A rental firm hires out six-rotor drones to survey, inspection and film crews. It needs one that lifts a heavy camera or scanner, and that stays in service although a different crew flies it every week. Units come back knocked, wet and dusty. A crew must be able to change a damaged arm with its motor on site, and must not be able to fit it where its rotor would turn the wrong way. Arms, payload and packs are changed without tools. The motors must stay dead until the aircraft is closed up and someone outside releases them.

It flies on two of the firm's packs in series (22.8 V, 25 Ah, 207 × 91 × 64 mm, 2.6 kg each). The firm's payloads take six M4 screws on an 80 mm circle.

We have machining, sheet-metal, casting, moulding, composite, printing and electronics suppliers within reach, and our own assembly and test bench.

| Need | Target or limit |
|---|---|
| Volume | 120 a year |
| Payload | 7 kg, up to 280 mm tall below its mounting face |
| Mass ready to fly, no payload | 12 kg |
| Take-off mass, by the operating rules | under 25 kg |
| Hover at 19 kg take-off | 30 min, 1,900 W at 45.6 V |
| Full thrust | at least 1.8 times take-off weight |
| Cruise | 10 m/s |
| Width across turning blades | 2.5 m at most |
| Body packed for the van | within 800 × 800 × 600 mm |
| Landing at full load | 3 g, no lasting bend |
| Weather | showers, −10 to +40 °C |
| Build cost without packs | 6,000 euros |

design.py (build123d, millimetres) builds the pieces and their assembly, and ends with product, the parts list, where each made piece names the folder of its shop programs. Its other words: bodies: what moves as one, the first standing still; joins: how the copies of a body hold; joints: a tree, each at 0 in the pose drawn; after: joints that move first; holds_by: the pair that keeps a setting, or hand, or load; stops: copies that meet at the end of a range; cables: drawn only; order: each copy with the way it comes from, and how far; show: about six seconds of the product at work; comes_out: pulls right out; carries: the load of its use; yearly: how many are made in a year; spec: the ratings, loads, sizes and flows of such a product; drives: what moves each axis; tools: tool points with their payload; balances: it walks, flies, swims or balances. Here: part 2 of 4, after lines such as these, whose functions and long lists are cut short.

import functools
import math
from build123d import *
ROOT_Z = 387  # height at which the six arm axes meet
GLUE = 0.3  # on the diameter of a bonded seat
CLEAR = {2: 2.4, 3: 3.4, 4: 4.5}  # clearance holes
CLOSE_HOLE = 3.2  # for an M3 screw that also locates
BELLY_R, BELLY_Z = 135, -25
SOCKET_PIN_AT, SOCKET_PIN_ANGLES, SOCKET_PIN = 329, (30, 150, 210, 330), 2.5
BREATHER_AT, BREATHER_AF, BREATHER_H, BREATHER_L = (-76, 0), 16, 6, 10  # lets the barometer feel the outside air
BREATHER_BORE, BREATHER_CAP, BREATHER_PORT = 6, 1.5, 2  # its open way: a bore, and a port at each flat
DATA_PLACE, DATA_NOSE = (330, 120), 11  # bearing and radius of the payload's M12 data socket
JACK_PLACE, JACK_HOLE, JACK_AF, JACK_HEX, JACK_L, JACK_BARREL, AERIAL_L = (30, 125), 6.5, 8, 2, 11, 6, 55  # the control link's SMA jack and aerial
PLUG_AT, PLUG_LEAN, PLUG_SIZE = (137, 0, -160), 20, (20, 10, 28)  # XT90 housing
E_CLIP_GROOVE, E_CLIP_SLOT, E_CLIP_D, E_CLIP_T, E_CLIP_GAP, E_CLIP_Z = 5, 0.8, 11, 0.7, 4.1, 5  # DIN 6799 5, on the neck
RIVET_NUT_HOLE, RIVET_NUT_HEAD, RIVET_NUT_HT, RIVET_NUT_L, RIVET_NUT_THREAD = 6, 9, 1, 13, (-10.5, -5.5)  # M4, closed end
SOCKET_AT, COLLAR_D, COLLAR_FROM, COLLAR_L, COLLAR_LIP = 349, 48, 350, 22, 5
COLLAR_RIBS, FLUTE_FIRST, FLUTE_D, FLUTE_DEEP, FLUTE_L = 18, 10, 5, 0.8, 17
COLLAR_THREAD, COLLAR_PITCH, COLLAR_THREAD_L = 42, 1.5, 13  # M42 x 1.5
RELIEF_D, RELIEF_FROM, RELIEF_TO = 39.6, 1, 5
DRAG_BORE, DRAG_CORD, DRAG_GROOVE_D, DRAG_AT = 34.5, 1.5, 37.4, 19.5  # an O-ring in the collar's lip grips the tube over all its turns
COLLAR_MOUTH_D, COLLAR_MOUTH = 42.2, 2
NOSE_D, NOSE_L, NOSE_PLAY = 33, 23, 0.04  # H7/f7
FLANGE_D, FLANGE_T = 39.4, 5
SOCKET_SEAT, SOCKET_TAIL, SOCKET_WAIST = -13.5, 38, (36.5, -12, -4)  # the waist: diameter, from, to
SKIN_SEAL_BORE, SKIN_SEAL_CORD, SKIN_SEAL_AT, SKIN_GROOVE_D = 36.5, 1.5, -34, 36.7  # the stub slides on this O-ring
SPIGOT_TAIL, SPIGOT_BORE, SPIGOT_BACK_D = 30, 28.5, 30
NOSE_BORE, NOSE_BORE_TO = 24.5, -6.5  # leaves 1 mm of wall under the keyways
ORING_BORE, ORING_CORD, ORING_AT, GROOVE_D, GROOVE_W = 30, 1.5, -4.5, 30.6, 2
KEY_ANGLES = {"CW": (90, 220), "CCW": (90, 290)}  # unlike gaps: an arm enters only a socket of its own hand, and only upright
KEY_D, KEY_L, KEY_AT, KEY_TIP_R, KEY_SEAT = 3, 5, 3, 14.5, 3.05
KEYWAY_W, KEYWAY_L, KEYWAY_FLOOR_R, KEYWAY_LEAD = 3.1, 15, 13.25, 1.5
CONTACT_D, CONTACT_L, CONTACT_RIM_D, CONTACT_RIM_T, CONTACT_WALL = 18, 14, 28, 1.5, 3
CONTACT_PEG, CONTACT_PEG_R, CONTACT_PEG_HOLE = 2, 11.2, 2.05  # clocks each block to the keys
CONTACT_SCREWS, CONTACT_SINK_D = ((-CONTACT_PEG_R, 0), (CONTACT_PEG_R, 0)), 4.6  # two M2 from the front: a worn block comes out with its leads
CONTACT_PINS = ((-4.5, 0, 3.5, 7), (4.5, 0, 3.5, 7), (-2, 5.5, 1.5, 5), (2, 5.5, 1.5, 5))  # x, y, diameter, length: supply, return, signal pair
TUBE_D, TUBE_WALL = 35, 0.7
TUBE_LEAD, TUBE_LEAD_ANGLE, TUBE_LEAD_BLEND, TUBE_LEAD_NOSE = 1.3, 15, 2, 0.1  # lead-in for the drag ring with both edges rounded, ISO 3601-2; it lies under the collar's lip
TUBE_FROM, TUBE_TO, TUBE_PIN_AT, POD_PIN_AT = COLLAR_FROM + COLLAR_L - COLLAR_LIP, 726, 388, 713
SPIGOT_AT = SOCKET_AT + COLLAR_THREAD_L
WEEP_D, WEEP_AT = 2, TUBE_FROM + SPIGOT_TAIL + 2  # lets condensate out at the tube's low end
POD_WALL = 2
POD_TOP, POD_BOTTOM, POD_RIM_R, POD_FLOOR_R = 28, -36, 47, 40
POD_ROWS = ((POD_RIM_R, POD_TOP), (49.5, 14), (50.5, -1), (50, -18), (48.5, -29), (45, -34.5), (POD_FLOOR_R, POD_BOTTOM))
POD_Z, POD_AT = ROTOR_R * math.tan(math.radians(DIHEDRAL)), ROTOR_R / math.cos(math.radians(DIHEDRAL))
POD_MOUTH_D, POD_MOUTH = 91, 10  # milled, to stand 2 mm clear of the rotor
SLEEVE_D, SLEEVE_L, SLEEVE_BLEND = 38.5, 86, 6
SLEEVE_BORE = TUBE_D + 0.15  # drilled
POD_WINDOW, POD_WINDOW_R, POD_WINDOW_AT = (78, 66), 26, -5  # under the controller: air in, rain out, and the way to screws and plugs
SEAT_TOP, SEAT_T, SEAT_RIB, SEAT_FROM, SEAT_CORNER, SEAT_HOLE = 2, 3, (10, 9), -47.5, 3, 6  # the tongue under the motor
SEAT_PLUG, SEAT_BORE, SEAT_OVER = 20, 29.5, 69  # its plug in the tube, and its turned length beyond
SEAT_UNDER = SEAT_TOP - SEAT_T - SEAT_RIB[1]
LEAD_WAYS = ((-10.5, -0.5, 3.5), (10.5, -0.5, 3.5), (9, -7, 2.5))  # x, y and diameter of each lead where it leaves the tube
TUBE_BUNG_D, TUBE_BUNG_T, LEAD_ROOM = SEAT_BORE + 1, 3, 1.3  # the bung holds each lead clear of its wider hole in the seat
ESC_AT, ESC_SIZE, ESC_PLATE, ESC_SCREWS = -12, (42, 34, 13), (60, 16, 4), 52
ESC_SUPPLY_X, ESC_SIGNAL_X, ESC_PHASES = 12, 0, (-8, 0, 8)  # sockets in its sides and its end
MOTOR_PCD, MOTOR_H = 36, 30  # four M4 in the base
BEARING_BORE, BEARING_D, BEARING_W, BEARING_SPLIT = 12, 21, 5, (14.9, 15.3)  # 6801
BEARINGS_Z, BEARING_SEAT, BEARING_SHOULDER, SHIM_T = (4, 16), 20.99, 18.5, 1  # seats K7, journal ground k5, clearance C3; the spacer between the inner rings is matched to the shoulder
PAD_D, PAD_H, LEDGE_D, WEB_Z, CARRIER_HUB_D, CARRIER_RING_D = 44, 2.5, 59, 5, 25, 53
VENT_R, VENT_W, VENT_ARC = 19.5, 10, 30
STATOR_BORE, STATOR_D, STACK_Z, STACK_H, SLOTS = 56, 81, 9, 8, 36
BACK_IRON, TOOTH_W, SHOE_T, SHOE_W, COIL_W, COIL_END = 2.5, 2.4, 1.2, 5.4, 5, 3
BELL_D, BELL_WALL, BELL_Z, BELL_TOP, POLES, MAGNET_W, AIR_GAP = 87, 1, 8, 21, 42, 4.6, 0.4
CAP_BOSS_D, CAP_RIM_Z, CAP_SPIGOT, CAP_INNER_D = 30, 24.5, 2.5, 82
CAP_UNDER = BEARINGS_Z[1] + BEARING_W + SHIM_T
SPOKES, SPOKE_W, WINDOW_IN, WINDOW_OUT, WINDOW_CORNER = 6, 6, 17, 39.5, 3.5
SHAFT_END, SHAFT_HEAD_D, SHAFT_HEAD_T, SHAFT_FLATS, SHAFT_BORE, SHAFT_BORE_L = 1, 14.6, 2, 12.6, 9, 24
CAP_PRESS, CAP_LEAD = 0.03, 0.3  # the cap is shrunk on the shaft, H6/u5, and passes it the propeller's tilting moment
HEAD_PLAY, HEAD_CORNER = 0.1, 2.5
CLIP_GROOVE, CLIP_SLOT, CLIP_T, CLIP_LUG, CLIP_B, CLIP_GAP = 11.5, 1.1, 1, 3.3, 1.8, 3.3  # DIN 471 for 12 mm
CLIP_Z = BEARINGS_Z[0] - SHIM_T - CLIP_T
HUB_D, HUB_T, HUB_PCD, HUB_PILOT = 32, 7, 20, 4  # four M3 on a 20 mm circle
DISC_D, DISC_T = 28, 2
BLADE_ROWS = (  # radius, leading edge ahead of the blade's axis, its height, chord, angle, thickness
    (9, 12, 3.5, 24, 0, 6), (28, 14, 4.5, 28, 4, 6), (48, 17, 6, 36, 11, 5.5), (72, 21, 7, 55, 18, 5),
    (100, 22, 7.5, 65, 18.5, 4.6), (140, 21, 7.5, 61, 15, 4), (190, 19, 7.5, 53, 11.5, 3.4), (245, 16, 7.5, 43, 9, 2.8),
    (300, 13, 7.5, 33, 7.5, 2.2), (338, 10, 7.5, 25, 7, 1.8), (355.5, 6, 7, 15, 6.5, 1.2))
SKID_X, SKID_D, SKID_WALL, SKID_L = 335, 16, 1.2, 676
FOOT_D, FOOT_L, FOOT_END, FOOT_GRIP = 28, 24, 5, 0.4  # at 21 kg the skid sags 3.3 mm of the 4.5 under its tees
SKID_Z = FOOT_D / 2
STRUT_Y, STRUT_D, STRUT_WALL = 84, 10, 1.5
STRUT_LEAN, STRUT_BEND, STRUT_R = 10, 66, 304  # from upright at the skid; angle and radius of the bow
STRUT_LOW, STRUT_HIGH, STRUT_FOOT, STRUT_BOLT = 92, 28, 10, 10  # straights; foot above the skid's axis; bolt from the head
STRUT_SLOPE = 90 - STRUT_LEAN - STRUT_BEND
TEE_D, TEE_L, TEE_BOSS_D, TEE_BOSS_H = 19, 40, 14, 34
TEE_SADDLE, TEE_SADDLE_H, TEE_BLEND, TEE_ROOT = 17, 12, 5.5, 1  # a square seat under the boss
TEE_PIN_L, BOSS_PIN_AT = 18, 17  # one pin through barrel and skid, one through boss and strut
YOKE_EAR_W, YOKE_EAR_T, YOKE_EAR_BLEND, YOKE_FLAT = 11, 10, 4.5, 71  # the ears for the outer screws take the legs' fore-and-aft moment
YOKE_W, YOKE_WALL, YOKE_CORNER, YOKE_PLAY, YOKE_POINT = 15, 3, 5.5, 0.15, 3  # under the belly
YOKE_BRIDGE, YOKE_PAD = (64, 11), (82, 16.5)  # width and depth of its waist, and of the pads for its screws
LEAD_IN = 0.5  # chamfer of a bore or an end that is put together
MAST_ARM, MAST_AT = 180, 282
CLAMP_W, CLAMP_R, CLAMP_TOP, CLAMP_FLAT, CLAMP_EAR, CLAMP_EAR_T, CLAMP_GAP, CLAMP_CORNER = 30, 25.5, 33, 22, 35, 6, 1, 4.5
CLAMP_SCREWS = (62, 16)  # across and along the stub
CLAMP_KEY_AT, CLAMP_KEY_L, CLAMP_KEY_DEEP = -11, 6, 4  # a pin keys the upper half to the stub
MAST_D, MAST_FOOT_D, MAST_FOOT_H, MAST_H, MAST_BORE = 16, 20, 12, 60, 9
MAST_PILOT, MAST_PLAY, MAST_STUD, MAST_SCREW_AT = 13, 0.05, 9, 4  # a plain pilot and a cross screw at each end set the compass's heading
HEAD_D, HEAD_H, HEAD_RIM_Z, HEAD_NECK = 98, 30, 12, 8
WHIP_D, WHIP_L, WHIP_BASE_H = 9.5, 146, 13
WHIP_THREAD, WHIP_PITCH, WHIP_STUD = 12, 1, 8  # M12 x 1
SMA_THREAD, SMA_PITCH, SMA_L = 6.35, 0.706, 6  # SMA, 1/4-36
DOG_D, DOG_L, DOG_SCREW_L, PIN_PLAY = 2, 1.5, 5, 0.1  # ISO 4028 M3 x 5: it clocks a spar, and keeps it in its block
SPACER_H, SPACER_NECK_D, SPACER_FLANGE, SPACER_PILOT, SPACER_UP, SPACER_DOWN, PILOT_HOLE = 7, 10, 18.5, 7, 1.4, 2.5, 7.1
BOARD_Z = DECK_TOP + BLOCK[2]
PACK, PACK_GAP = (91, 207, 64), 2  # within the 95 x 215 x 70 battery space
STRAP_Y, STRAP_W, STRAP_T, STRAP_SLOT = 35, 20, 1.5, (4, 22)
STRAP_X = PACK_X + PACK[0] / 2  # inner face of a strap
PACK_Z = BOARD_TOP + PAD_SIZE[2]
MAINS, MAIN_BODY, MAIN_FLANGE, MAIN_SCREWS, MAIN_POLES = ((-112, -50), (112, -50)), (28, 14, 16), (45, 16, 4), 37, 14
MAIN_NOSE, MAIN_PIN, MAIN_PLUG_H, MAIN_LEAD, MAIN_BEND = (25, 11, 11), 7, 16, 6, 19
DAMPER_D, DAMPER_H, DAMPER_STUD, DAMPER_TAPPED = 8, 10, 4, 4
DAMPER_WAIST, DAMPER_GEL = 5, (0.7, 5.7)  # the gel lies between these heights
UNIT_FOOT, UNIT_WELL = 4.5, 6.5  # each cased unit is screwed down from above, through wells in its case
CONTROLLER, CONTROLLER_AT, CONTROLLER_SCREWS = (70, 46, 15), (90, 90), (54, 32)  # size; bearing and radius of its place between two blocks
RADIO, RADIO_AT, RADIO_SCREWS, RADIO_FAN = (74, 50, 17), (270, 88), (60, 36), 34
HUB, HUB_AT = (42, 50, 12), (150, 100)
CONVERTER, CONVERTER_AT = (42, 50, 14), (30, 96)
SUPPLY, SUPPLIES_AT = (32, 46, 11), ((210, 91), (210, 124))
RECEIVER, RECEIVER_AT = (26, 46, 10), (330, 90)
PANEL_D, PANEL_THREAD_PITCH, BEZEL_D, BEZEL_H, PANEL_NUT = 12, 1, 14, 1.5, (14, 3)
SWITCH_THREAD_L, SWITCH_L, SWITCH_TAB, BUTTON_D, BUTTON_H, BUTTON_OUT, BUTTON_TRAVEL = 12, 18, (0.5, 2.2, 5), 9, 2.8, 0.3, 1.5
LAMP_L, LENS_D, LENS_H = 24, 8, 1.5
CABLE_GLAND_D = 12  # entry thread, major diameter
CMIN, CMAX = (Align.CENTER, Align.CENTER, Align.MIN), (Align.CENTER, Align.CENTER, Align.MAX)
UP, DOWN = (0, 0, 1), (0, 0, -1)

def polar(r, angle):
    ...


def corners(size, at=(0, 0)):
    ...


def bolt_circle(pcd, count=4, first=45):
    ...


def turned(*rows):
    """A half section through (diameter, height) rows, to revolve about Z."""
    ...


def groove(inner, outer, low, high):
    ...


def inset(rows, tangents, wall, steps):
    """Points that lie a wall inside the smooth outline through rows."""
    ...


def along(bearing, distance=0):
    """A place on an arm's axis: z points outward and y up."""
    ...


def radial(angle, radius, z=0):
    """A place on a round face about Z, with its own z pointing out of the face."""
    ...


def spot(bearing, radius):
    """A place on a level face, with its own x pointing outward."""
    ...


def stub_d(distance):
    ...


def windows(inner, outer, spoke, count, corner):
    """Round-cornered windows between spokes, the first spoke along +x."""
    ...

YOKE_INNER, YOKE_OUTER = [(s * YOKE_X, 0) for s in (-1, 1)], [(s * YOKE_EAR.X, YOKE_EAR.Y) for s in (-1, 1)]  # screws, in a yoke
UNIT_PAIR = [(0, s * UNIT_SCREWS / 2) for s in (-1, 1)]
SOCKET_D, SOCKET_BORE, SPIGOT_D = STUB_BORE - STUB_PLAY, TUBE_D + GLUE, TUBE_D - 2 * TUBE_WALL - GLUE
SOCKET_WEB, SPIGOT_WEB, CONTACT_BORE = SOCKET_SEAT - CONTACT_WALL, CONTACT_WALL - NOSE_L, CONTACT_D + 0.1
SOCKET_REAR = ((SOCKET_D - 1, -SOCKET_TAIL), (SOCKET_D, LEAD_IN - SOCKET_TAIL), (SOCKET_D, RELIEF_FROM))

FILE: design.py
SOCKET_THREAD = ((COLLAR_THREAD, RELIEF_FROM), (COLLAR_THREAD, COLLAR_THREAD_L - 1), (COLLAR_THREAD - 2, COLLAR_THREAD_L))
SOCKET_FRONT = ((NOSE_D + 1, COLLAR_THREAD_L), (NOSE_D, COLLAR_THREAD_L - 1), (NOSE_D, SOCKET_SEAT), (CONTACT_BORE, SOCKET_SEAT), (CONTACT_BORE, SOCKET_WEB))
SOCKET_BACK = ((SOCKET_BORE, SOCKET_WEB), (SOCKET_BORE, LEAD_IN - SOCKET_TAIL), (SOCKET_BORE + 1, -SOCKET_TAIL))
SOCKET_GROOVES = (SOCKET_WAIST, (SKIN_GROOVE_D, SKIN_SEAL_AT - GROOVE_W / 2, SKIN_SEAL_AT + GROOVE_W / 2))
SOCKET_SCREWS = [radial(a, SOCKET_D / 2, SOCKET_PIN_AT - SOCKET_AT) for a in SOCKET_PIN_ANGLES]
SPIGOT_END = FLANGE_T + SPIGOT_TAIL
SPIGOT_NOSE = ((NOSE_D - 2, -NOSE_L), (NOSE_D - NOSE_PLAY, -NOSE_L + 1.5), (NOSE_D - NOSE_PLAY, 0), (FLANGE_D, 0))
SPIGOT_REAR = ((FLANGE_D, FLANGE_T), (SPIGOT_D, FLANGE_T), (SPIGOT_D, SPIGOT_END - 1), (SPIGOT_D - 1, SPIGOT_END))
SPIGOT_INSIDE = ((SPIGOT_BACK_D, SPIGOT_END), (SPIGOT_BACK_D, 0), (SPIGOT_BORE, 0), (SPIGOT_BORE, NOSE_BORE_TO), (NOSE_BORE, NOSE_BORE_TO), (NOSE_BORE, SPIGOT_WEB),
                 (CONTACT_BORE, SPIGOT_WEB), (CONTACT_BORE, -NOSE_L))
SPIGOT_SCREWS = [radial(a, SPIGOT_D / 2, TUBE_PIN_AT - SPIGOT_AT) for a in (0, 180)]
KEYWAY_R, KEYWAY_LEAD_R = KEYWAY_FLOOR_R + KEYWAY_W / 2, NOSE_D / 2
COLLAR_OUTSIDE = ((COLLAR_D - 1.6, 0), (COLLAR_D, 0.8), (COLLAR_D, COLLAR_L - 0.8), (COLLAR_D - 1.6, COLLAR_L))
COLLAR_INSIDE = ((TUBE_D + 0.5, COLLAR_L), (TUBE_D + 0.5, COLLAR_L - COLLAR_LIP), (COLLAR_THREAD, COLLAR_L - COLLAR_LIP), (COLLAR_THREAD, COLLAR_MOUTH))
COLLAR_ENTRY = ((COLLAR_MOUTH_D, COLLAR_MOUTH), (COLLAR_MOUTH_D, 0.8), (COLLAR_MOUTH_D + 0.8, 0))
FLUTE_R = COLLAR_D / 2 - FLUTE_DEEP + FLUTE_D / 2
TUBE_LEAD_D = TUBE_D - 2 * TUBE_LEAD * math.tan(math.radians(TUBE_LEAD_ANGLE))  # less than the drag ring's bore
TUBE_HOLES = (*((CLOSE_HOLE, radial(a, TUBE_D / 2, at - TUBE_FROM)) for at, angles in ((TUBE_PIN_AT, (0, 180)), (POD_PIN_AT, (90, 270))) for a in angles),
              (WEEP_D, radial(270, TUBE_D / 2, WEEP_AT - TUBE_FROM)))


def keyed_socket(angles):
    with BuildPart() as socket:
        revolve(turned(*SOCKET_REAR, *SOCKET_THREAD, *SOCKET_FRONT, *SOCKET_BACK), Axis.Z)
        for d, low, high in (*SOCKET_GROOVES, (RELIEF_D, RELIEF_FROM, RELIEF_TO)):
            revolve(groove(d, COLLAR_D, low, high), Axis.Z, mode=Mode.SUBTRACT)
        with Locations(*[radial(a, RELIEF_D / 2, KEY_AT) for a in angles]):
            Hole(KEY_SEAT / 2, KEY_L)
        with Locations((0, CONTACT_PEG_R, SOCKET_SEAT)):
            Hole(CONTACT_PEG_HOLE / 2, CONTACT_WALL)
        with Locations(*[(x, y, SOCKET_SEAT) for x, y in CONTACT_SCREWS]):
            Hole(2 / 2, CONTACT_WALL)
        with Locations(*SOCKET_SCREWS):
            Hole(SOCKET_PIN / 2, 4)
    return socket.part


def make_arm_socket():
    """For a station that turns clockwise."""
    return keyed_socket(KEY_ANGLES["CW"])


def make_arm_socket_ccw():
    return keyed_socket(KEY_ANGLES["CCW"])


def keyway():
    """End view of a keyway on the +x side of the nose."""
    with BuildSketch() as way:
        with Locations((KEYWAY_R + NOSE_D / 4, 0)):
            SlotCenterToCenter(NOSE_D / 2, KEYWAY_W)
    return way.sketch


def keyed_spigot(angles):
    with BuildPart() as spigot:
        revolve(turned(*SPIGOT_NOSE, *SPIGOT_REAR, *SPIGOT_INSIDE), Axis.Z)
        revolve(groove(GROOVE_D, FLANGE_D, ORING_AT - GROOVE_W / 2, ORING_AT + GROOVE_W / 2), Axis.Z, mode=Mode.SUBTRACT)
        with BuildSketch(Plane.XY.offset(-NOSE_L)):
            with Locations(*[Rot(0, 0, a) for a in angles]):
                add(keyway())
        extrude(amount=KEYWAY_L, mode=Mode.SUBTRACT)
        with Locations(*[spot(a, KEYWAY_LEAD_R) * Pos(0, 0, -NOSE_L) for a in angles]):
            Cone(KEYWAY_W / 2 + KEYWAY_LEAD, 0, KEYWAY_W / 2 + KEYWAY_LEAD, align=CMIN, mode=Mode.SUBTRACT)
        with Locations((0, -CONTACT_PEG_R, SPIGOT_WEB)):
            Hole(CONTACT_PEG_HOLE / 2, CONTACT_WALL)
        with Locations(*[(x, y, SPIGOT_WEB) for x, y in CONTACT_SCREWS]):
            Hole(2 / 2, CONTACT_WALL)
        with Locations(*SPIGOT_SCREWS):
            Hole(3 / 2, 6)
    return spigot.part


def make_arm_spigot():
    """For an arm that turns clockwise."""
    return keyed_spigot(KEY_ANGLES["CW"])


def make_arm_spigot_ccw():
    return keyed_spigot(KEY_ANGLES["CCW"])


def make_collar():
    with BuildPart() as collar:
        revolve(turned(*COLLAR_OUTSIDE, *COLLAR_INSIDE, *COLLAR_ENTRY), Axis.Z)
        revolve(groove(TUBE_D, DRAG_GROOVE_D, DRAG_AT - GROOVE_W / 2, DRAG_AT + GROOVE_W / 2), Axis.Z, mode=Mode.SUBTRACT)
        with BuildSketch(Plane.XY.offset(COLLAR_L)):
            with PolarLocations(FLUTE_R, COLLAR_RIBS, start_angle=FLUTE_FIRST):
                Circle(FLUTE_D / 2)
        extrude(amount=-FLUTE_L, mode=Mode.SUBTRACT)
    return collar.part


def make_arm_tube():
    """The collar goes on over the end at z = 0, whose lead-in opens the drag ring."""
    bore, length = TUBE_D - 2 * TUBE_WALL, TUBE_TO - TUBE_FROM
    with BuildPart() as tube:
        with BuildSketch(Plane.XZ) as wall:
            Polygon((bore / 2, 0), (TUBE_LEAD_D / 2, 0), (TUBE_D / 2, TUBE_LEAD), (TUBE_D / 2, length), (bore / 2, length), align=None)
            nose, crest = wall.vertices().filter_by(lambda v: v.X > bore / 2 + 0.01).sort_by(Axis.Y)[:2]
            fillet(crest, TUBE_LEAD_BLEND)
            fillet(wall.vertices().sort_by_distance(nose)[0], TUBE_LEAD_NOSE)
        revolve(axis=Axis.Z)
        for d, place in TUBE_HOLES:
            with Locations(place):
                Hole(d / 2, 3)
    return tube.part


def make_contact_socket():
    """Its sleeves float 0.3 mm in the block, so they follow the pins and take no side load."""
    with BuildPart() as block:
        Cylinder(CONTACT_RIM_D / 2, CONTACT_RIM_T, align=CMIN)
        Cylinder(CONTACT_D / 2, CONTACT_L, align=CMAX)
        with Locations((0, CONTACT_PEG_R)):
            Cylinder(CONTACT_PEG / 2, CONTACT_WALL, align=CMAX)
        with Locations(*[(x, y, CONTACT_RIM_T) for x, y in CONTACT_SCREWS]):
            CounterSinkHole(CLEAR[2] / 2, CONTACT_SINK_D / 2, CONTACT_RIM_T, 90)
        for x, y, d, length in CONTACT_PINS:
            with Locations((x, y, CONTACT_RIM_T)):
                CounterSinkHole(d / 2 + 0.02, d / 2 + 0.6, length, 90)
    return block.part


def make_contact_plug():
    with BuildPart() as block:
        Cylinder(CONTACT_RIM_D / 2, CONTACT_RIM_T, align=CMAX)
        Cylinder(CONTACT_D / 2, CONTACT_L, align=CMIN)
        with Locations((0, -CONTACT_PEG_R)):
            Cylinder(CONTACT_PEG / 2, CONTACT_WALL, align=CMIN)
        with Locations(*[Pos(x, y, -CONTACT_RIM_T) * Rot(180, 0, 0) for x, y in CONTACT_SCREWS]):
            CounterSinkHole(CLEAR[2] / 2, CONTACT_SINK_D / 2, CONTACT_RIM_T, 90)
        for x, y, d, length in CONTACT_PINS:
            with Locations((x, y, -CONTACT_RIM_T)):
                Cylinder(d / 2, length, align=CMAX)
            chamfer(block.edges(Select.LAST).sort_by(Axis.Z)[0], d / 4)
    return block.part


# ======== Pod and motor


@functools.cache
def pod_skin(wall, top, sleeve_l):
    """The pod's outer form, or with a wall the room inside it, carried on up to top."""
    side = inset(POD_ROWS, ((1, -5), (-1, 0)), wall, 28)
    with BuildPart() as skin:
        with BuildSketch(Plane.XZ.rotated((0, 0, 45))):
            with BuildLine():
                Spline(*side)
                Polyline(side[-1], (0, POD_BOTTOM + wall), (0, top), (side[0][0] - (top - side[0][1]) / 5, top), side[0])
            make_face()
        revolve(axis=Axis.Z)
        with Locations(along(0, -sleeve_l) * Rot(0, 0, 20)):
            Cylinder(SLEEVE_D / 2 - wall, sleeve_l - POD_FLOOR_R / 2, align=CMIN)
        fillet(skin.edges(Select.NEW), SLEEVE_BLEND + wall)
    return skin.part


POD_PINS = [along(0, POD_PIN_AT - POD_AT) * radial(a, SLEEVE_D / 2) for a in (90, 270)]


def pod_window():
    with BuildSketch() as window:
        with Locations((POD_WINDOW_AT, 0)):
            RectangleRounded(*POD_WINDOW, POD_WINDOW_R)
    return window.sketch


def make_motor_pod():
    with BuildPart() as pod:
        add(pod_skin(0, POD_TOP + 1, SLEEVE_L))
        add(pod_skin(POD_WALL, POD_TOP + 2, SLEEVE_L + 1), mode=Mode.SUBTRACT)
        split(bisect_by=Plane.XY.offset(POD_TOP), keep=Keep.BOTTOM)
        with Locations((0, 0, POD_TOP)):
            Hole(POD_MOUTH_D / 2, POD_MOUTH)
        with Locations(along(0, -SLEEVE_L)):
            Hole(SLEEVE_BORE / 2, SLEEVE_L - POD_FLOOR_R)
        with Locations(*POD_PINS):
            Hole(CLEAR[3] / 2, 2 * POD_WALL)
        with BuildSketch(Plane.XY.offset(POD_BOTTOM - 1)):
            add(pod_window())
        extrude(amount=3 * POD_WALL + 1, mode=Mode.SUBTRACT)
    return pod.part


SEAT_LEVEL = along(0, TUBE_TO - POD_AT).inverse()  # the pod's frame, seen from the tube's end
SEAT_OUTSIDE = ((SPIGOT_D - 1, -SEAT_PLUG), (SPIGOT_D, LEAD_IN - SEAT_PLUG), (SPIGOT_D, 0), (TUBE_D, 0))
SEAT_INSIDE = ((SEAT_BORE, 0), (SEAT_BORE, LEAD_IN - SEAT_PLUG), (SEAT_BORE + 1, -SEAT_PLUG))
SEAT_SCREWS = [radial(a, SPIGOT_D / 2, POD_PIN_AT - TUBE_TO) for a in (90, 270)]
SEAT_FLAT = (SEAT_OVER + 2 * SEAT_CORNER, TUBE_D + 3 * SEAT_CORNER)
ESC_HOLES = [(ESC_AT + s * ESC_SCREWS / 2, 0) for s in (-1, 1)]


def make_motor_seat():
    """About the tube's end. A plug that is bonded and screwed in the tube and closes it, and a level, ribbed tongue: the motor on it, the controller under it.
    It is no thicker than the tube, so the pod slides on over it and carries no thrust."""
    with BuildPart() as seat:
        revolve(turned(*SEAT_OUTSIDE, (TUBE_D, SEAT_OVER), (0, SEAT_OVER), (0, 0), *SEAT_INSIDE), Axis.Z)
        for z, amount, y in ((SEAT_TOP, TUBE_D, 0), (SEAT_UNDER, -TUBE_D, 0), *((SEAT_TOP - SEAT_T, -TUBE_D, s * (SEAT_RIB[0] + SEAT_FLAT[1]) / 2) for s in (-1, 1))):
            with BuildSketch(Plane(SEAT_LEVEL * Pos(0, 0, z))):
                with Locations((SEAT_FROM, y)):
                    RectangleRounded(*SEAT_FLAT, SEAT_CORNER, align=(Align.MIN, Align.CENTER))
            extrude(amount=amount, mode=Mode.SUBTRACT)  # the motor's face, the controller's face, and both sides of the rib
        for d, spots in ((CLEAR[4], bolt_circle(MOTOR_PCD)), (SEAT_HOLE, [(0, 0)]), (3, ESC_HOLES)):
            with Locations(*[SEAT_LEVEL * Pos(x, y) for x, y in spots]):
                Hole(d / 2, TUBE_D / 2)
        for x, y, d in LEAD_WAYS:
            with Locations((x, y)):
                Hole((d + LEAD_ROOM) / 2, 6)
        with Locations(*SEAT_SCREWS):
            Hole(3 / 2, 6)
    return seat.part


def make_tube_bung():
    """Squeezed into the motor seat's plug, it grips the leads and keeps rain out of the arm."""
    with BuildPart() as bung:
        with BuildSketch():
            Circle(TUBE_BUNG_D / 2)
            for x, y, d in LEAD_WAYS:
                with Locations((x, y)):
                    Circle(d / 2, mode=Mode.SUBTRACT)
        extrude(amount=TUBE_BUNG_T)
    return bung.part


ESC_PORT_Z = -ESC_PLATE[2] - 5


def make_speed_controller():
    with BuildPart() as esc:
        Box(*ESC_PLATE, align=CMAX)
        with BuildSketch(Plane.XY.offset(-ESC_PLATE[2])):
            RectangleRounded(*ESC_SIZE[:2], 3)
        extrude(amount=-ESC_SIZE[2])
        with Locations((-ESC_SCREWS / 2, 0), (ESC_SCREWS / 2, 0)):
            Hole(CLEAR[3] / 2)
        with BuildSketch(Plane.XY.offset(-ESC_PLATE[2] - ESC_SIZE[2])):
            with GridLocations(0, 5, 1, 6):
                Rectangle(ESC_SIZE[0] - 8, 2.5)
        extrude(amount=2, mode=Mode.SUBTRACT)  # cooling ribs
        sides = [Pos(x, s * ESC_SIZE[1] / 2, ESC_PORT_Z) * Rot(-90 * s, 0, 0) for x, s in ((ESC_SUPPLY_X, 1), (ESC_SUPPLY_X, -1), (ESC_SIGNAL_X, 1))]
        with Locations(*sides, *[Pos(ESC_SIZE[0] / 2, y, ESC_PORT_Z) * Rot(0, 90, 0) for y in ESC_PHASES]):
            Hole(3.5 / 2, 1)  # sockets for the leads' bullet plugs
    return esc.part


CARRIER_TOP, STACK_TOP = BEARINGS_Z[1] + BEARING_W, STACK_Z + STACK_H
STATOR_SEAT_D = STATOR_BORE - 0.05
CARRIER_BASE = ((PAD_D, 0), (PAD_D, PAD_H), (LEDGE_D - 4, PAD_H), (LEDGE_D, PAD_H + 2))
CARRIER_SEAT = ((LEDGE_D, STACK_Z), (STATOR_SEAT_D, STACK_Z), (STATOR_SEAT_D, STACK_TOP - 0.5), (STATOR_SEAT_D - 1, STACK_TOP),
                (CARRIER_HUB_D, STACK_TOP), (CARRIER_HUB_D, CARRIER_TOP))
CARRIER_UPPER = ((BEARING_D + 0.6, CARRIER_TOP), (BEARING_SEAT, CARRIER_TOP - 0.3), (BEARING_SEAT, BEARINGS_Z[1]), (BEARING_SHOULDER, BEARINGS_Z[1]))
CARRIER_LOWER = ((BEARING_SHOULDER, BEARINGS_Z[0] + BEARING_W), (BEARING_SEAT, BEARINGS_Z[0] + BEARING_W), (BEARING_SEAT, 0.5), (BEARING_D + 1, 0))


def carrier_vents():
    with BuildSketch() as vents:
        for angle in range(0, 360, 90):
            SlotArc(Edge.make_circle(VENT_R, start_angle=angle - VENT_ARC / 2, end_angle=angle + VENT_ARC / 2), VENT_W)
    return vents.sketch


def make_stator_carrier():
    with BuildPart() as carrier:
        revolve(turned(*CARRIER_BASE, *CARRIER_SEAT, *CARRIER_UPPER, *CARRIER_LOWER), Axis.Z)
        revolve(turned((CARRIER_HUB_D, WEB_Z), (CARRIER_RING_D, WEB_Z), (CARRIER_RING_D, STACK_TOP), (CARRIER_HUB_D, STACK_TOP)), Axis.Z, mode=Mode.SUBTRACT)
        extrude(carrier_vents(), amount=WEB_Z, dir=UP, mode=Mode.SUBTRACT)
        with Locations(*bolt_circle(MOTOR_PCD)):
            Hole(4 / 2)
    return carrier.part


def make_stator_core():
    with BuildPart() as core:
        with BuildSketch(Plane.XY.offset(STACK_Z)):
            Circle(STATOR_BORE / 2 + BACK_IRON)
            with PolarLocations((STATOR_BORE + STATOR_D) / 4, SLOTS):
                Rectangle((STATOR_D - STATOR_BORE) / 2 - 1, TOOTH_W)
            with PolarLocations((STATOR_D - SHOE_T) / 2, SLOTS):
                Rectangle(SHOE_T, SHOE_W)
            Circle(STATOR_BORE / 2, mode=Mode.SUBTRACT)
        extrude(amount=STACK_H)
    return core.part

def make_stator_windings():
    inner, outer = STATOR_BORE / 2 + BACK_IRON + 0.3, STATOR_D / 2 - SHOE_T - 0.2
    with BuildPart() as coil:
        with BuildSketch(Plane.YZ.offset(inner)):
            with Locations((0, STACK_Z + STACK_H / 2)):
                SlotOverall(STACK_H + 2 * COIL_END, COIL_W, rotation=90)
                Rectangle(TOOTH_W, STACK_H, mode=Mode.SUBTRACT)
        extrude(amount=outer - inner)
    with BuildPart() as windings:
        with PolarLocations(0, SLOTS):
            add(coil.part)
        low = STACK_Z - COIL_END - 0.5  # the ring of phase connections under the coils
        revolve(turned((2 * inner + 3, low), (2 * inner + 7, low), (2 * inner + 7, low + 2), (2 * inner + 3, low + 2)), Axis.Z)
    return windings.part


def make_magnet_ring():
    face = STATOR_D / 2 + AIR_GAP
    with BuildPart() as ring:
        revolve(turned((BELL_D - 2 * BELL_WALL, BELL_Z), (BELL_D, BELL_Z), (BELL_D, BELL_TOP), (BELL_D - 2 * BELL_WALL, BELL_TOP)), Axis.Z)
        with BuildSketch(Plane.XY.offset(STACK_Z - 0.5)):
            with PolarLocations(face, POLES):
                Rectangle(BELL_D / 2 - BELL_WALL / 2 - face, MAGNET_W, align=(Align.MIN, Align.CENTER))
        extrude(amount=STACK_H + 1)
    return ring.part


CAP_SPIGOT_D, CAP_LOW, CAP_BORE = BELL_D - 2 * BELL_WALL - 0.05, BELL_TOP - CAP_SPIGOT, BEARING_BORE
CAP_OUTSIDE = ((CAP_SPIGOT_D - 0.6, CAP_LOW), (CAP_SPIGOT_D, CAP_LOW + 0.3), (CAP_SPIGOT_D, BELL_TOP), (BELL_D, BELL_TOP))
CAP_CROWN = ((BELL_D, CAP_RIM_Z - 0.5), (BELL_D - 1, CAP_RIM_Z), (CAP_BOSS_D, MOTOR_H - 2), (CAP_BOSS_D, MOTOR_H))
CAP_INSIDE = ((CAP_BORE, MOTOR_H), (CAP_BORE, CAP_UNDER), (CAP_INNER_D, CAP_UNDER), (CAP_INNER_D, CAP_LOW))


def cap_windows():
    return windows(WINDOW_IN, WINDOW_OUT, SPOKE_W, SPOKES, WINDOW_CORNER)


def head_pocket():
    with BuildSketch() as pocket:
        RectangleRounded(SHAFT_HEAD_D + 2 * HEAD_PLAY, SHAFT_FLATS + HEAD_PLAY, HEAD_CORNER)
    return pocket.sketch


def make_rotor_cap():
    with BuildPart() as cap:
        revolve(turned(*CAP_OUTSIDE, *CAP_CROWN, *CAP_INSIDE), Axis.Z)
        extrude(cap_windows(), amount=MOTOR_H, dir=UP, mode=Mode.SUBTRACT)
        with BuildSketch(Plane.XY.offset(MOTOR_H)):
            add(head_pocket())
        extrude(amount=-SHAFT_HEAD_T, mode=Mode.SUBTRACT)
        with Locations(*bolt_circle(HUB_PCD, first=0)):
            Hole(3 / 2)
    return cap.part


SHAFT_NECK, PILOT_TOP = MOTOR_H - SHAFT_HEAD_T, MOTOR_H + HUB_T + DISC_T
SHAFT_JOURNAL = ((BEARING_BORE - 0.6, SHAFT_END), (BEARING_BORE, SHAFT_END + 0.3), (BEARING_BORE, CAP_UNDER))
SHAFT_SEAT = ((CAP_BORE + CAP_PRESS, CAP_UNDER + CAP_LEAD), (CAP_BORE + CAP_PRESS, SHAFT_NECK), (SHAFT_HEAD_D, SHAFT_NECK))
SHAFT_PILOT = ((SHAFT_HEAD_D, MOTOR_H - 0.1), (HUB_PILOT, MOTOR_H - 0.1), (HUB_PILOT, PILOT_TOP - 0.5), (HUB_PILOT - 1, PILOT_TOP))


def make_motor_shaft():
    with BuildPart() as shaft:
        revolve(turned((0, SHAFT_END), *SHAFT_JOURNAL, *SHAFT_SEAT, *SHAFT_PILOT, (0, PILOT_TOP)), Axis.Z)
        revolve(turned((CLIP_GROOVE, CLIP_Z), (SHAFT_HEAD_D, CLIP_Z), (SHAFT_HEAD_D, CLIP_Z + CLIP_SLOT), (CLIP_GROOVE, CLIP_Z + CLIP_SLOT)), Axis.Z, mode=Mode.SUBTRACT)
        with Locations((0, 0, SHAFT_END)):
            Hole(SHAFT_BORE / 2, SHAFT_BORE_L)
        Box(2 * SHAFT_HEAD_D, SHAFT_FLATS, 2 * PILOT_TOP, align=CMIN, mode=Mode.INTERSECT)  # the head's two flats
    return shaft.part


def blade_section(radius, ahead, height, chord, angle, thick):
    """A cambered section across the blade, the leading edge toward +y."""
    stations = (0, 0.04, 0.15, 0.35, 0.6, 0.82, 1)
    halves = (0, 0.24, 0.42, 0.5, 0.4, 0.24, 0.08)
    camber = [0.008 * min(angle, 12) * chord * u * (1 - u) for u in stations]
    upper, lower = ([Vector(0, -u * chord, c + side * h * thick) for u, c, h in zip(stations, camber, halves)] for side in (1, -1))
    outline = Wire([Edge.make_spline(upper[::-1] + lower[1:], parameters=list(range(13))), Edge.make_line(lower[-1], upper[-1])])
    return Pos(radius, ahead, height) * Rot(angle, 0, 0) * Face(outline)


def make_propeller_ccw():
    with BuildPart() as prop:
        loft([blade_section(*row) for row in BLADE_ROWS])
        add(prop.part, rotation=(0, 0, 180))
        Cylinder(HUB_D / 2, HUB_T, align=CMIN)
        Hole((HUB_PILOT + 0.05) / 2)
        with Locations(*bolt_circle(HUB_PCD)):
            Hole(CLEAR[3] / 2)
    return prop.part


def make_propeller_cw():
    with BuildPart() as prop:
        add(make_propeller_ccw())
        mirror(about=Plane.XZ, mode=Mode.REPLACE)
    return prop.part


def make_clamp_disc():
    with BuildPart() as disc:
        Cylinder(DISC_D / 2, DISC_T, align=CMIN)
        Hole((HUB_PILOT + 0.3) / 2)
        with Locations(*bolt_circle(HUB_PCD)):
            Hole(CLEAR[3] / 2)
    return disc.part


# ======== Landing gear


def strut_path():
    """A strut's centre line as (x, z) from the right skid's axis, up and inward: foot; start, middle and end of the bow; head."""
    up = Vector(*polar(1, 90 + STRUT_LEAN))
    centre = up * STRUT_LOW - Vector(*polar(STRUT_R, STRUT_LEAN))
    bow = [centre + Vector(*polar(STRUT_R, STRUT_LEAN + STRUT_BEND * k / 2)) for k in range(3)]
    return [(p.X, p.Y) for p in (up * STRUT_FOOT, *bow, bow[-1] + Vector(*polar(STRUT_HIGH, 180 - STRUT_SLOPE)))]


# The strut's head under the belly, in the yoke's frame: z points down along the strut.
STRUT_HEAD = Pos(SKID_X + strut_path()[-1][0], 0, SKID_Z + strut_path()[-1][1] - ROOT_Z - BELLY_Z) * Rot(0, 90 + STRUT_SLOPE, 0)
STRUT_HEADS = [Rot(0, 0, side) * STRUT_HEAD for side in (0, 180)]


def make_leg_strut():
    foot, start, middle, end, head = strut_path()
    with BuildPart() as strut:
        with BuildLine(Plane.XZ) as path:
            Line(foot, start)
            ThreePointArc(start, middle, end)
            Line(end, head)
        with BuildSketch(Pos(foot[0], 0, foot[1]) * Rot(0, -STRUT_LEAN, 0)):
            Circle(STRUT_D / 2)
            Circle(STRUT_D / 2 - STRUT_WALL, mode=Mode.SUBTRACT)
        sweep(path=path.line)
        chamfer([face.outer_wire().edge() for face in strut.faces().filter_by(GeomType.PLANE)], LEAD_IN)
        with Locations(Pos(head[0], 0, head[1]) * Rot(0, 90 + STRUT_SLOPE, 0) * radial(90, 0, STRUT_BOLT)):
            Hole(CLOSE_HOLE / 2, STRUT_D)
        with Locations(Rot(0, -STRUT_LEAN, 0) * radial(0, 0, BOSS_PIN_AT)):
            Hole(CLOSE_HOLE / 2, STRUT_D)
    return strut.part


def yoke_outline():
    """Side view of a leg yoke, x from the body's centre and y up from the belly."""
    toe, heel = ((STRUT_HEAD * Pos(s * (STRUT_D / 2 + YOKE_WALL), 0, STRUT_HIGH)).position for s in (1, -1))
    slope = math.tan(math.radians(STRUT_SLOPE))
    half = [(YOKE_BRIDGE[0] / 2, -YOKE_BRIDGE[1]), (YOKE_PAD[0] / 2, -YOKE_PAD[1]), (toe.X + (YOKE_PAD[1] + toe.Z) / slope, -YOKE_PAD[1]), (toe.X, toe.Z), (heel.X, heel.Z), (YOKE_FLAT, 0)]
    with BuildSketch() as side:
        Polygon(*[(-x, y) for x, y in half[::-1]], *half, align=None)
        fillet(side.vertices().filter_by(lambda v: v.Y < -1 and abs(v.X) < toe.X - 1), YOKE_CORNER)
        chamfer(side.vertices().filter_by(lambda v: abs(v.X) > toe.X - 0.1), 1)
    return side.sketch


def yoke_plan(length):
    """Plan of so much of a yoke's bar, with both ears."""
    with BuildSketch() as bar:
        Rectangle(length, YOKE_W)
        for inner, outer in zip(YOKE_INNER, YOKE_OUTER):
            SlotCenterPoint((Vector(inner) + Vector(outer)) / 2, outer, YOKE_EAR_W)
        fillet(bar.vertices().filter_by(lambda v: abs(v.Y - YOKE_W / 2) < 0.01 and abs(v.X) < length / 2 - 1), YOKE_EAR_BLEND)
    return bar.sketch


def make_leg_yoke():
    """Joins a left and a right strut, so that their bending stays out of the body; it is screwed to both walls of two root blocks."""
    with BuildPart() as yoke:
        with BuildSketch(Plane.XZ):
            add(yoke_outline())
        extrude(amount=YOKE_W / 2, both=True)
        extrude(yoke_plan(2 * YOKE_FLAT), amount=YOKE_EAR_T, dir=DOWN)
        with Locations(*STRUT_HEADS):
            Cylinder((STRUT_D + YOKE_PLAY) / 2, STRUT_HIGH + 1, align=CMIN, mode=Mode.SUBTRACT)
            Cone(0, STRUT_D / 2 - 0.1, YOKE_POINT, align=CMAX, mode=Mode.SUBTRACT)  # the drill's point
            with Locations((0, 0, STRUT_HIGH)):
                Cone(STRUT_D / 2 - LEAD_IN, STRUT_D / 2 + LEAD_IN, 2 * LEAD_IN, align=CMAX, mode=Mode.SUBTRACT)
            with Locations(radial(90, 0, STRUT_BOLT)):
                Hole(CLOSE_HOLE / 2, YOKE_W)
        with Locations(*YOKE_INNER, *YOKE_OUTER):
            CounterBoreHole(CLEAR[4] / 2, PILOT_HOLE / 2, SPACER_DOWN + 0.3, 2 * YOKE_PAD[1])
    return yoke.part


def tee_outline(high):
    """End view of a tee's barrel, with its saddle carried up so high."""
    with BuildSketch() as end:
        Circle(TEE_D / 2)
        Rectangle(TEE_SADDLE, high, align=(Align.CENTER, Align.MIN))
        fillet(end.vertices().filter_by(lambda v: 1 < v.Y < TEE_D / 2), TEE_BLEND)
    return end.sketch


TEE_PINS = radial(0, 0), radial(0, 0, BOSS_PIN_AT)


def make_skid_tee():
    """Its boss takes a leg's whole corner moment: 75 MPa in a drifting 3 g landing, 130 MPa on a skid's end."""
    with BuildPart() as tee:
        Cylinder(TEE_D / 2, TEE_L, rotation=(90, 0, -90))
        with BuildSketch(Plane.XZ):
            add(tee_outline(TEE_SADDLE_H))
        extrude(amount=TEE_SADDLE / 2, both=True)
        Cylinder(TEE_BOSS_D / 2, TEE_BOSS_H, align=CMIN)
        fillet(tee.edges(Select.NEW), TEE_ROOT)
        with Locations(*[Rot(turn, 0, 0) * Pos(0, 0, TEE_L / 2) for turn in (90, -90)]):
            CounterSinkHole((SKID_D + GLUE) / 2, (SKID_D + GLUE) / 2 + LEAD_IN, TEE_L / 2, 90)
        with Locations((0, 0, TEE_BOSS_H)):
            CounterSinkHole((STRUT_D + GLUE) / 2, (STRUT_D + GLUE) / 2 + LEAD_IN, TEE_BOSS_H - STRUT_FOOT, 90)
        with Locations(*TEE_PINS):
            Hole(KEY_SEAT / 2)  # pins place and clock it on skid and strut
    return tee.part


def make_skid():
    with BuildPart() as skid:
        with BuildSketch():
            Circle(SKID_D / 2)
            Circle(SKID_D / 2 - SKID_WALL, mode=Mode.SUBTRACT)
        extrude(amount=SKID_L / 2, both=True)
        with Locations(*[radial(STRUT_LEAN, 0, z) for z in (-STRUT_Y, STRUT_Y)]):
            Hole(KEY_SEAT / 2)
    return skid.part


def make_skid_cap():
    """About the middle of the skid's end."""
    with BuildPart() as cap:
        with Locations((0, 0, FOOT_END)):
            Cylinder(FOOT_D / 2, FOOT_L, align=CMAX)
        fillet(cap.edges().sort_by(Axis.Z)[-1], 6)
        fillet(cap.edges().sort_by(Axis.Z)[0], 3)
        Cylinder((SKID_D - FOOT_GRIP) / 2, FOOT_L, align=CMAX, mode=Mode.SUBTRACT)
    return cap.part


# ======== Antenna mast


def clamp_outline():
    with BuildSketch() as end:
        Circle(CLAMP_R)
        Rectangle(2 * CLAMP_EAR, CLAMP_GAP + 2 * CLAMP_EAR_T)
        Rectangle(CLAMP_FLAT, 2 * CLAMP_TOP)
        fillet(end.vertices().filter_by(lambda v: v.Y > 0 and abs(math.hypot(v.X, v.Y) - CLAMP_R) < 0.01), CLAMP_CORNER)
        split(bisect_by=Plane.XZ.offset(-CLAMP_GAP / 2), keep=Keep.BOTTOM)
    return end.sketch


MAST_CROSS = Pos(0, CLAMP_TOP - MAST_SCREW_AT, CLAMP_W / 2)  # in the clamp
CLAMP_KEY_SEAT = radial(90, stub_d(MAST_AT + CLAMP_KEY_AT) / 2, CLAMP_KEY_AT)


def clamp_half(bore):
    """Its bore has the stub's taper; it is bedded on the stub in sealant."""
    with BuildPart() as clamp:
        extrude(clamp_outline(), amount=CLAMP_W / 2, both=True)
        Cone(stub_d(MAST_AT - CLAMP_W / 2) / 2, stub_d(MAST_AT + CLAMP_W / 2) / 2, CLAMP_W, mode=Mode.SUBTRACT)
        with Locations(radial(90, CLAMP_TOP)):
            CounterSinkHole(bore / 2, bore / 2 + LEAD_IN, CLAMP_TOP / 2, 90)
        for x, z in corners(CLAMP_SCREWS):
            with Locations(Pos(x, 0, z) * Rot(-90, 0, 0)):
                Hole((CLEAR[3] if x > 0 else 3) / 2)
    return clamp.part


def make_mast_clamp():
    with BuildPart() as clamp:
        add(clamp_half(MAST_PILOT))
        with Locations(MAST_CROSS):
            Hole(CLOSE_HOLE / 2, CLAMP_W / 2)
        with Locations(CLAMP_KEY_SEAT):
            Hole(KEY_SEAT / 2, CLAMP_KEY_DEEP)
    return clamp.part


def make_whip_clamp():
    return clamp_half(WHIP_THREAD)


MAST_END, MAST_TOP = MAST_PILOT - MAST_PLAY, MAST_H + MAST_STUD
MAST_FOOT = ((MAST_END - 1, -MAST_STUD), (MAST_END, LEAD_IN - MAST_STUD), (MAST_END, 0), (MAST_FOOT_D, 0))
MAST_STEM = ((MAST_FOOT_D, MAST_FOOT_H - 2), (MAST_D, MAST_FOOT_H), (MAST_D, MAST_H), (MAST_END, MAST_H), (MAST_END, MAST_TOP - LEAD_IN), (MAST_END - 1, MAST_TOP))
MAST_SCREWS = [radial(180, MAST_END / 2, z) for z in (-MAST_SCREW_AT, MAST_H + MAST_SCREW_AT)]


def make_mast():
    with BuildPart() as mast:
        revolve(turned(*MAST_FOOT, *MAST_STEM, (MAST_BORE, MAST_TOP), (MAST_BORE, -MAST_STUD)), Axis.Z)
        with Locations(*MAST_SCREWS):
            Hole(3 / 2, MAST_END / 3)
    return mast.part


def make_antenna_head():
    """About the underside of its dish; the neck below takes the mast."""
    with BuildPart() as head:
        with BuildSketch(Plane.XZ):
            with BuildLine():
                under = Spline((MAST_FOOT_D / 2, 0), (HEAD_D / 3, 4), (HEAD_D / 2, HEAD_RIM_Z - 1))
                over = Spline((HEAD_D / 2, HEAD_RIM_Z + 1), (HEAD_D / 3, HEAD_H - 5), (0, HEAD_H), tangents=((-1, 1.5), (-1, 0)))
                Line(under @ 1, over @ 0)
                Polyline(over @ 1, (0, -HEAD_NECK), (MAST_FOOT_D / 2, -HEAD_NECK), under @ 0)
            make_face()
        revolve(axis=Axis.Z)
        with Locations((0, 0, -HEAD_NECK)):
            Hole(MAST_PILOT / 2, MAST_STUD + 1)
        with Locations(radial(180, MAST_FOOT_D / 2, MAST_SCREW_AT - HEAD_NECK)):
            Hole(CLOSE_HOLE / 2, MAST_FOOT_D / 4)
    return head.part


def make_whip_base():
    with BuildPart() as base:
        revolve(turned((0, -WHIP_STUD), (WHIP_THREAD, -WHIP_STUD), (WHIP_THREAD, 0), (MAST_FOOT_D, 0), (MAST_FOOT_D, 1), (12, 7), (12, 10), (8, 10),
                       (8, WHIP_BASE_H), (SMA_THREAD, WHIP_BASE_H), (SMA_THREAD, WHIP_BASE_H + SMA_L), (0, WHIP_BASE_H + SMA_L)), Axis.Z)
    return base.part


def make_aerial_jack():
    """Its hexagon lies on z = 0, inside the belly."""
    with BuildPart() as jack:
        with BuildSketch():
            RegularPolygon(JACK_AF / 2, 6, major_radius=False)
        extrude(amount=JACK_HEX)
        Cylinder(4 / 2, JACK_HEX + JACK_BARREL, align=CMIN)
        Cylinder(SMA_THREAD / 2, JACK_L, align=CMAX)
    return jack.part


def make_control_aerial():
    with BuildPart() as aerial:
        revolve(turned((0, 0), (WHIP_D, 0), (WHIP_D, 12), (WHIP_D - 2, AERIAL_L - 1), (WHIP_D - 4, AERIAL_L), (0, AERIAL_L)), Axis.Z)
        Hole(SMA_THREAD / 2, SMA_L + 1)
    return aerial.part


def make_whip():
    with BuildPart() as whip:
        revolve(turned((0, 0), (WHIP_D, 0), (WHIP_D, 20), (WHIP_D - 2, WHIP_L - 8), (WHIP_D - 0.5, WHIP_L - 7), (WHIP_D - 0.5, WHIP_L - 1), (WHIP_D - 3, WHIP_L), (0, WHIP_L)), Axis.Z)
        Hole(SMA_THREAD / 2, SMA_L + 1)
    return whip.part


# ======== Supply and avionics, bought


def make_battery():
    with BuildPart() as pack:
        Box(*PACK, align=CMIN)
        fillet(pack.edges(), 4)
    return pack.part


def make_battery_strap():
    """A loop round both packs and the centre board, about the board's underside."""
    high = PACK_Z + PACK[2] - BOARD_Z
    with BuildPart() as strap:
        with BuildSketch(Plane.XZ):
            with Locations((0, high / 2)):
                RectangleRounded(2 * (STRAP_X + STRAP_T), high + 2 * STRAP_T, 4)
                RectangleRounded(2 * STRAP_X, high, 4 - STRAP_T, mode=Mode.SUBTRACT)
            with Locations((0, high + STRAP_T)):
                Rectangle(70, STRAP_T, align=(Align.CENTER, Align.MIN))  # the hook-and-loop lap
        extrude(amount=STRAP_W / 2, both=True)
    return strap.part


MAIN_PINS = [(s * MAIN_POLES / 2, 0) for s in (-1, 1)]


def main_nose():
    """Two cut corners let the plug in one way round only."""
    with BuildSketch() as nose:
        Rectangle(*MAIN_NOSE[:2])
        chamfer(nose.vertices().group_by(Axis.X)[0], 2.5)
    return nose.sketch


def make_main_socket():
    """The aircraft's half, with its pins sunk in a shroud. Its flange lies on z = 0; the solder cups are under the board."""
    with BuildPart() as socket:
        with BuildSketch():
            RectangleRounded(*MAIN_FLANGE[:2], 4)
        extrude(amount=MAIN_FLANGE[2])
        with BuildSketch():
            RectangleRounded(*MAIN_BODY[:2], 2)
        extrude(amount=-MAIN_BODY[2])
        with Locations((-MAIN_SCREWS / 2, 0), (MAIN_SCREWS / 2, 0)):
            Hole(CLEAR[3] / 2)
        with BuildSketch(Plane.XY.offset(MAIN_FLANGE[2])):
            add(main_nose())
        extrude(amount=-MAIN_NOSE[2], mode=Mode.SUBTRACT)
        with Locations(*[(x, y, MAIN_FLANGE[2] - MAIN_NOSE[2]) for x, y in MAIN_PINS]):
            Cylinder(MAIN_PIN / 2, MAIN_NOSE[2] - 1, align=CMIN)
    return socket.part


def make_main_plug():
    """The pack's half: its live sleeves lie deep in the nose, where nothing flat can bridge them. Fingers grip its ribbed ends."""
    with BuildPart() as plug:
        with BuildSketch():
            RectangleRounded(*MAIN_BODY[:2], 3)
        extrude(amount=MAIN_PLUG_H)
        extrude(main_nose(), amount=MAIN_NOSE[2], dir=DOWN)
        with Locations(*[(x, y, -MAIN_NOSE[2] / 2) for x, y in MAIN_PINS]):
            Cylinder(MAIN_PIN / 2, MAIN_NOSE[2], mode=Mode.SUBTRACT)
        with Locations(*[(s * MAIN_BODY[0] / 2, 0, z) for s in (-1, 1) for z in (5, 8, 11)]):
            Box(1.5, MAIN_BODY[1], 1.5, mode=Mode.SUBTRACT)
    return plug.part


def make_data_socket():
    """M12 circular socket, A-coded, eight poles. Its sealing face lies on z = 0."""
    with BuildPart() as socket:
        with BuildSketch():
            RegularPolygon(BREATHER_AF / 2, 6, major_radius=False)
        extrude(amount=BREATHER_H / 2)
        Cylinder(BREATHER_AF / 2 - 0.5, DATA_NOSE, align=CMIN)
        Cylinder(CABLE_GLAND_D / 2, BREATHER_L, align=CMAX)
        with Locations((0, 0, DATA_NOSE)):
            Hole(12 / 2, DATA_NOSE - BREATHER_H / 2)
        Cylinder(8 / 2, DATA_NOSE - 1, align=CMIN)
        with Locations((0, 0, DATA_NOSE - 1), *[(x, y, DATA_NOSE - 1) for x, y in bolt_circle(5.5, 7)]):
            Hole(1 / 2, 5)
    return socket.part


def make_payload_plug():
    """About the middle of its back, where the lead enters."""
    with BuildPart() as plug:
        with BuildSketch() as face:
            Rectangle(*PLUG_SIZE[:2])
            chamfer(face.vertices().group_by(Axis.X)[0], 3)
        extrude(amount=-PLUG_SIZE[2])
        with Locations((-5, 0, -PLUG_SIZE[2]), (5, 0, -PLUG_SIZE[2])):
            Hole(4.5 / 2, 10)
        with Locations(*[(1, s * PLUG_SIZE[1] / 2, z) for s in (-1, 1) for z in (-5, -8, -11)]):
            Box(13, 1, 1.5, mode=Mode.SUBTRACT)  # finger grooves
    return plug.part


PORT = (7, 5, 4)  # a keyed plug standing in its socket on top of a case
CONTROLLER_PORTS = [(x, y) for y in (-17, 17) for x in (-15, -5, 5, 15)]
RADIO_PORTS = [(x, y) for y in (-21, 21) for x in (-12, 12)]
HUB_PORTS = [*((-12, y) for y in range(-20, 21, 8)), (12, 0), (12, -9), (12, -18), (12, 9)]  # six arms; flight controller, safety switch, status lamp, canopy sensor
CONVERTER_PORTS = [(10, 0), (-12, 0)]
SUPPLY_PORTS = [(-7, -6), (-7, 6)]
RECEIVER_PORTS = [(-5, 0), (5, 0)]


def cased_unit(size, holes, ports):
    """A case on z = 0, with wells for M3 screws and plugs on its top."""
    with BuildPart() as unit:
        with BuildSketch():
            RectangleRounded(*size[:2], 3)
        extrude(amount=size[2])
        chamfer(unit.edges().group_by(Axis.Z)[-1], 1)
        with Locations(*[(x, y, size[2]) for x, y in holes]):
            CounterBoreHole(CLEAR[3] / 2, UNIT_WELL / 2, size[2] - UNIT_FOOT)
        with Locations(*[(x, y, size[2]) for x, y in ports]):
            Box(*PORT, align=CMIN)
    return unit.part


def make_flight_controller():
    return cased_unit(CONTROLLER, corners(CONTROLLER_SCREWS), CONTROLLER_PORTS)


def make_radio():
    with BuildPart() as radio:
        add(cased_unit(RADIO, corners(RADIO_SCREWS), RADIO_PORTS))
        with BuildSketch(Plane.XY.offset(RADIO[2])):
            add(windows(8, RADIO_FAN / 2, 1.5, 7, 1))  # the fan's grille
            with GridLocations(56, 5, 2, 5):
                Rectangle(10, 2)
        extrude(amount=-4, mode=Mode.SUBTRACT)
    return radio.part


def make_signal_hub():
    return cased_unit(HUB, UNIT_PAIR, HUB_PORTS)


def make_payload_converter():
    return cased_unit(CONVERTER, UNIT_PAIR, CONVERTER_PORTS)


def make_supply():
    return cased_unit(SUPPLY, UNIT_PAIR, SUPPLY_PORTS)


def make_receiver():
    return cased_unit(RECEIVER, UNIT_PAIR, RECEIVER_PORTS)


def make_damper():
    with BuildPart() as damper:
        revolve(turned((0, -DAMPER_STUD), (3, -DAMPER_STUD), (3, 0), (DAMPER_D, 0), (DAMPER_D, DAMPER_H), (0, DAMPER_H)), Axis.Z)
        revolve(groove(DAMPER_WAIST, DAMPER_D, *DAMPER_GEL), Axis.Z, mode=Mode.SUBTRACT)
        with Locations((0, 0, DAMPER_H)):
            Hole(3 / 2, DAMPER_TAPPED)
    return damper.part


def make_breather():
    """Its sealing face lies on z = 0; the air passes the ports under the cap, a gauze and the bore. The gauze is not drawn"""
    with BuildPart() as breather:
        with BuildSketch():
            RegularPolygon(BREATHER_AF / 2, 6, major_radius=False)
        extrude(amount=BREATHER_H / 2)
        Cylinder(BREATHER_AF / 2 - 0.5, BREATHER_H, align=CMIN)
        fillet(breather.edges().sort_by(Axis.Z)[-1], 1.5)
        Cylinder(CABLE_GLAND_D / 2, BREATHER_L, align=CMAX)
        with Locations((0, 0, BREATHER_H - BREATHER_CAP)):
            Cylinder(BREATHER_BORE / 2, BREATHER_L + BREATHER_H, align=CMAX, mode=Mode.SUBTRACT)
        with Locations((0, 0, BREATHER_H / 2)), PolarLocations(0, 6, start_angle=30):
            Cylinder(BREATHER_PORT / 2, BREATHER_AF, rotation=(0, 90, 0), align=CMIN, mode=Mode.SUBTRACT)
    return breather.part


def bezel(barrel):
    """It lies on z = 0, with its threaded barrel through the wall."""
    with BuildPart() as ring:
        revolve(turned((0, -barrel), (PANEL_D, -barrel), (PANEL_D, 0), (BEZEL_D, 0), (BEZEL_D, BEZEL_H / 2), (BEZEL_D - BEZEL_H, BEZEL_H), (0, BEZEL_H)), Axis.Z)
    return ring.part


def make_safety_switch():
    with BuildPart() as switch:
        add(bezel(SWITCH_THREAD_L))
        Cylinder(PANEL_D / 2 - 1, SWITCH_L, align=CMAX)
        with Locations((0, 0, -SWITCH_L)):
            with GridLocations(5, 0, 2, 1):
                Box(*SWITCH_TAB, align=CMAX)
        with Locations((0, 0, BEZEL_H)):
            Hole(BUTTON_D / 2 + 0.1, BUTTON_H - BUTTON_OUT + BUTTON_TRAVEL)
    return switch.part


def make_safety_button():
    with BuildPart() as button:
        with Locations((0, 0, BEZEL_H + BUTTON_OUT)):
            Cylinder(BUTTON_D / 2, BUTTON_H, align=CMAX)
        fillet(button.edges().sort_by(Axis.Z)[-1], BUTTON_OUT)
    return button.part


def make_status_lamp():
    with BuildPart() as lamp:
        add(bezel(LAMP_L))
        with Locations((0, 0, BEZEL_H)):
            Cylinder(LENS_D / 2, LENS_H, align=CMIN)
        fillet(lamp.edges().sort_by(Axis.Z)[-1], LENS_H - 0.1)
    return lamp.part


# ======== Standard parts

BUTTON_HEADS = {2.5: (4.7, 1.4, 1.5), 3: (5.7, 1.65, 2), 4: (7.6, 2.2, 2.5)}  # ISO 7380: head, height, key
SUNK_HEADS = {2: (4.5, 1.3), 4: (8.96, 2.5)}  # ISO 10642: head, key


def make_button_screw(d, length):
    head, high, key = BUTTON_HEADS[d]
    with BuildPart() as screw:
        with BuildSketch(Plane.XZ):
            with BuildLine():
                dome = RadiusArc((head / 2, 0.15 * high), (0.62 * key, high), -0.55 * head)
                Polyline(dome @ 1, (0, high), (0, -length), (0.38 * d, -length), (d / 2, 0.12 * d - length), (d / 2, 0), (head / 2, 0), dome @ 0)
            make_face()
        revolve(axis=Axis.Z)
        with BuildSketch(Plane.XY.offset(high)):
            RegularPolygon(key / 2, 6, major_radius=False)
        extrude(amount=-0.6 * high, mode=Mode.SUBTRACT)
    return screw.part


def make_sunk_screw(d, length):
    head, key = SUNK_HEADS[d]
    with BuildPart() as screw:
        revolve(turned((0, 0), (head, 0), (d, (d - head) / 2), (d, 0.1 * d - length), (0.8 * d, -length), (0, -length)), Axis.Z)
        with BuildSketch():
            RegularPolygon(key / 2, 6, major_radius=False)
        extrude(amount=-0.6 * key, mode=Mode.SUBTRACT)
    return screw.part


def make_dog_screw():
    """Its shoulder lies on z = 0."""
    with BuildPart() as screw:
        Cylinder(3 / 2, DOG_SCREW_L - DOG_L, align=CMIN)
        Cylinder(DOG_D / 2, DOG_L, align=CMAX)
        with BuildSketch(Plane.XY.offset(DOG_SCREW_L - DOG_L)):
            RegularPolygon(1.5 / 2, 6, major_radius=False)
        extrude(amount=-2, mode=Mode.SUBTRACT)
    return screw.part


def make_e_clip():
    with BuildPart() as clip:
        with BuildSketch():
            Circle(E_CLIP_D / 2)
            Circle(E_CLIP_GROOVE / 2, mode=Mode.SUBTRACT)
            Rectangle(E_CLIP_D, E_CLIP_GAP, align=(Align.MAX, Align.CENTER), mode=Mode.SUBTRACT)
        extrude(amount=E_CLIP_T)
    return clip.part


def make_rivet_nut():
    """As it is before setting; its head lies on z = 0."""
    with BuildPart() as nut:
        Cylinder(RIVET_NUT_HEAD / 2, RIVET_NUT_HT, align=CMIN)
        Cylinder(RIVET_NUT_HOLE / 2, RIVET_NUT_L, align=CMAX)
        with Locations((0, 0, RIVET_NUT_HT)):
            CounterBoreHole(4 / 2, 4.7 / 2, RIVET_NUT_HT - RIVET_NUT_THREAD[1], RIVET_NUT_L - 0.5)
    return nut.part


def make_nut(d, flats, high, insert=0):
    with BuildPart() as nut:
        with BuildSketch():
            RegularPolygon(flats / 2, 6, major_radius=False)
        extrude(amount=high)
        if insert:
            Cylinder(flats / 2 - 0.3, insert, align=CMIN)
        Hole(d / 2)
    return nut.part


def make_sleeve(bore, outside, length):
    """Spacers, standoffs, shims, wire seals and bearing rings."""
    with BuildPart() as sleeve:
        Cylinder(outside / 2, length, align=CMIN)
        Hole(bore / 2)
    return sleeve.part


def make_pin(length):
    with BuildPart() as pin:
        Cylinder(KEY_D / 2, length, align=CMIN)
        chamfer(pin.edges().filter_by(GeomType.CIRCLE), 0.3)
    return pin.part
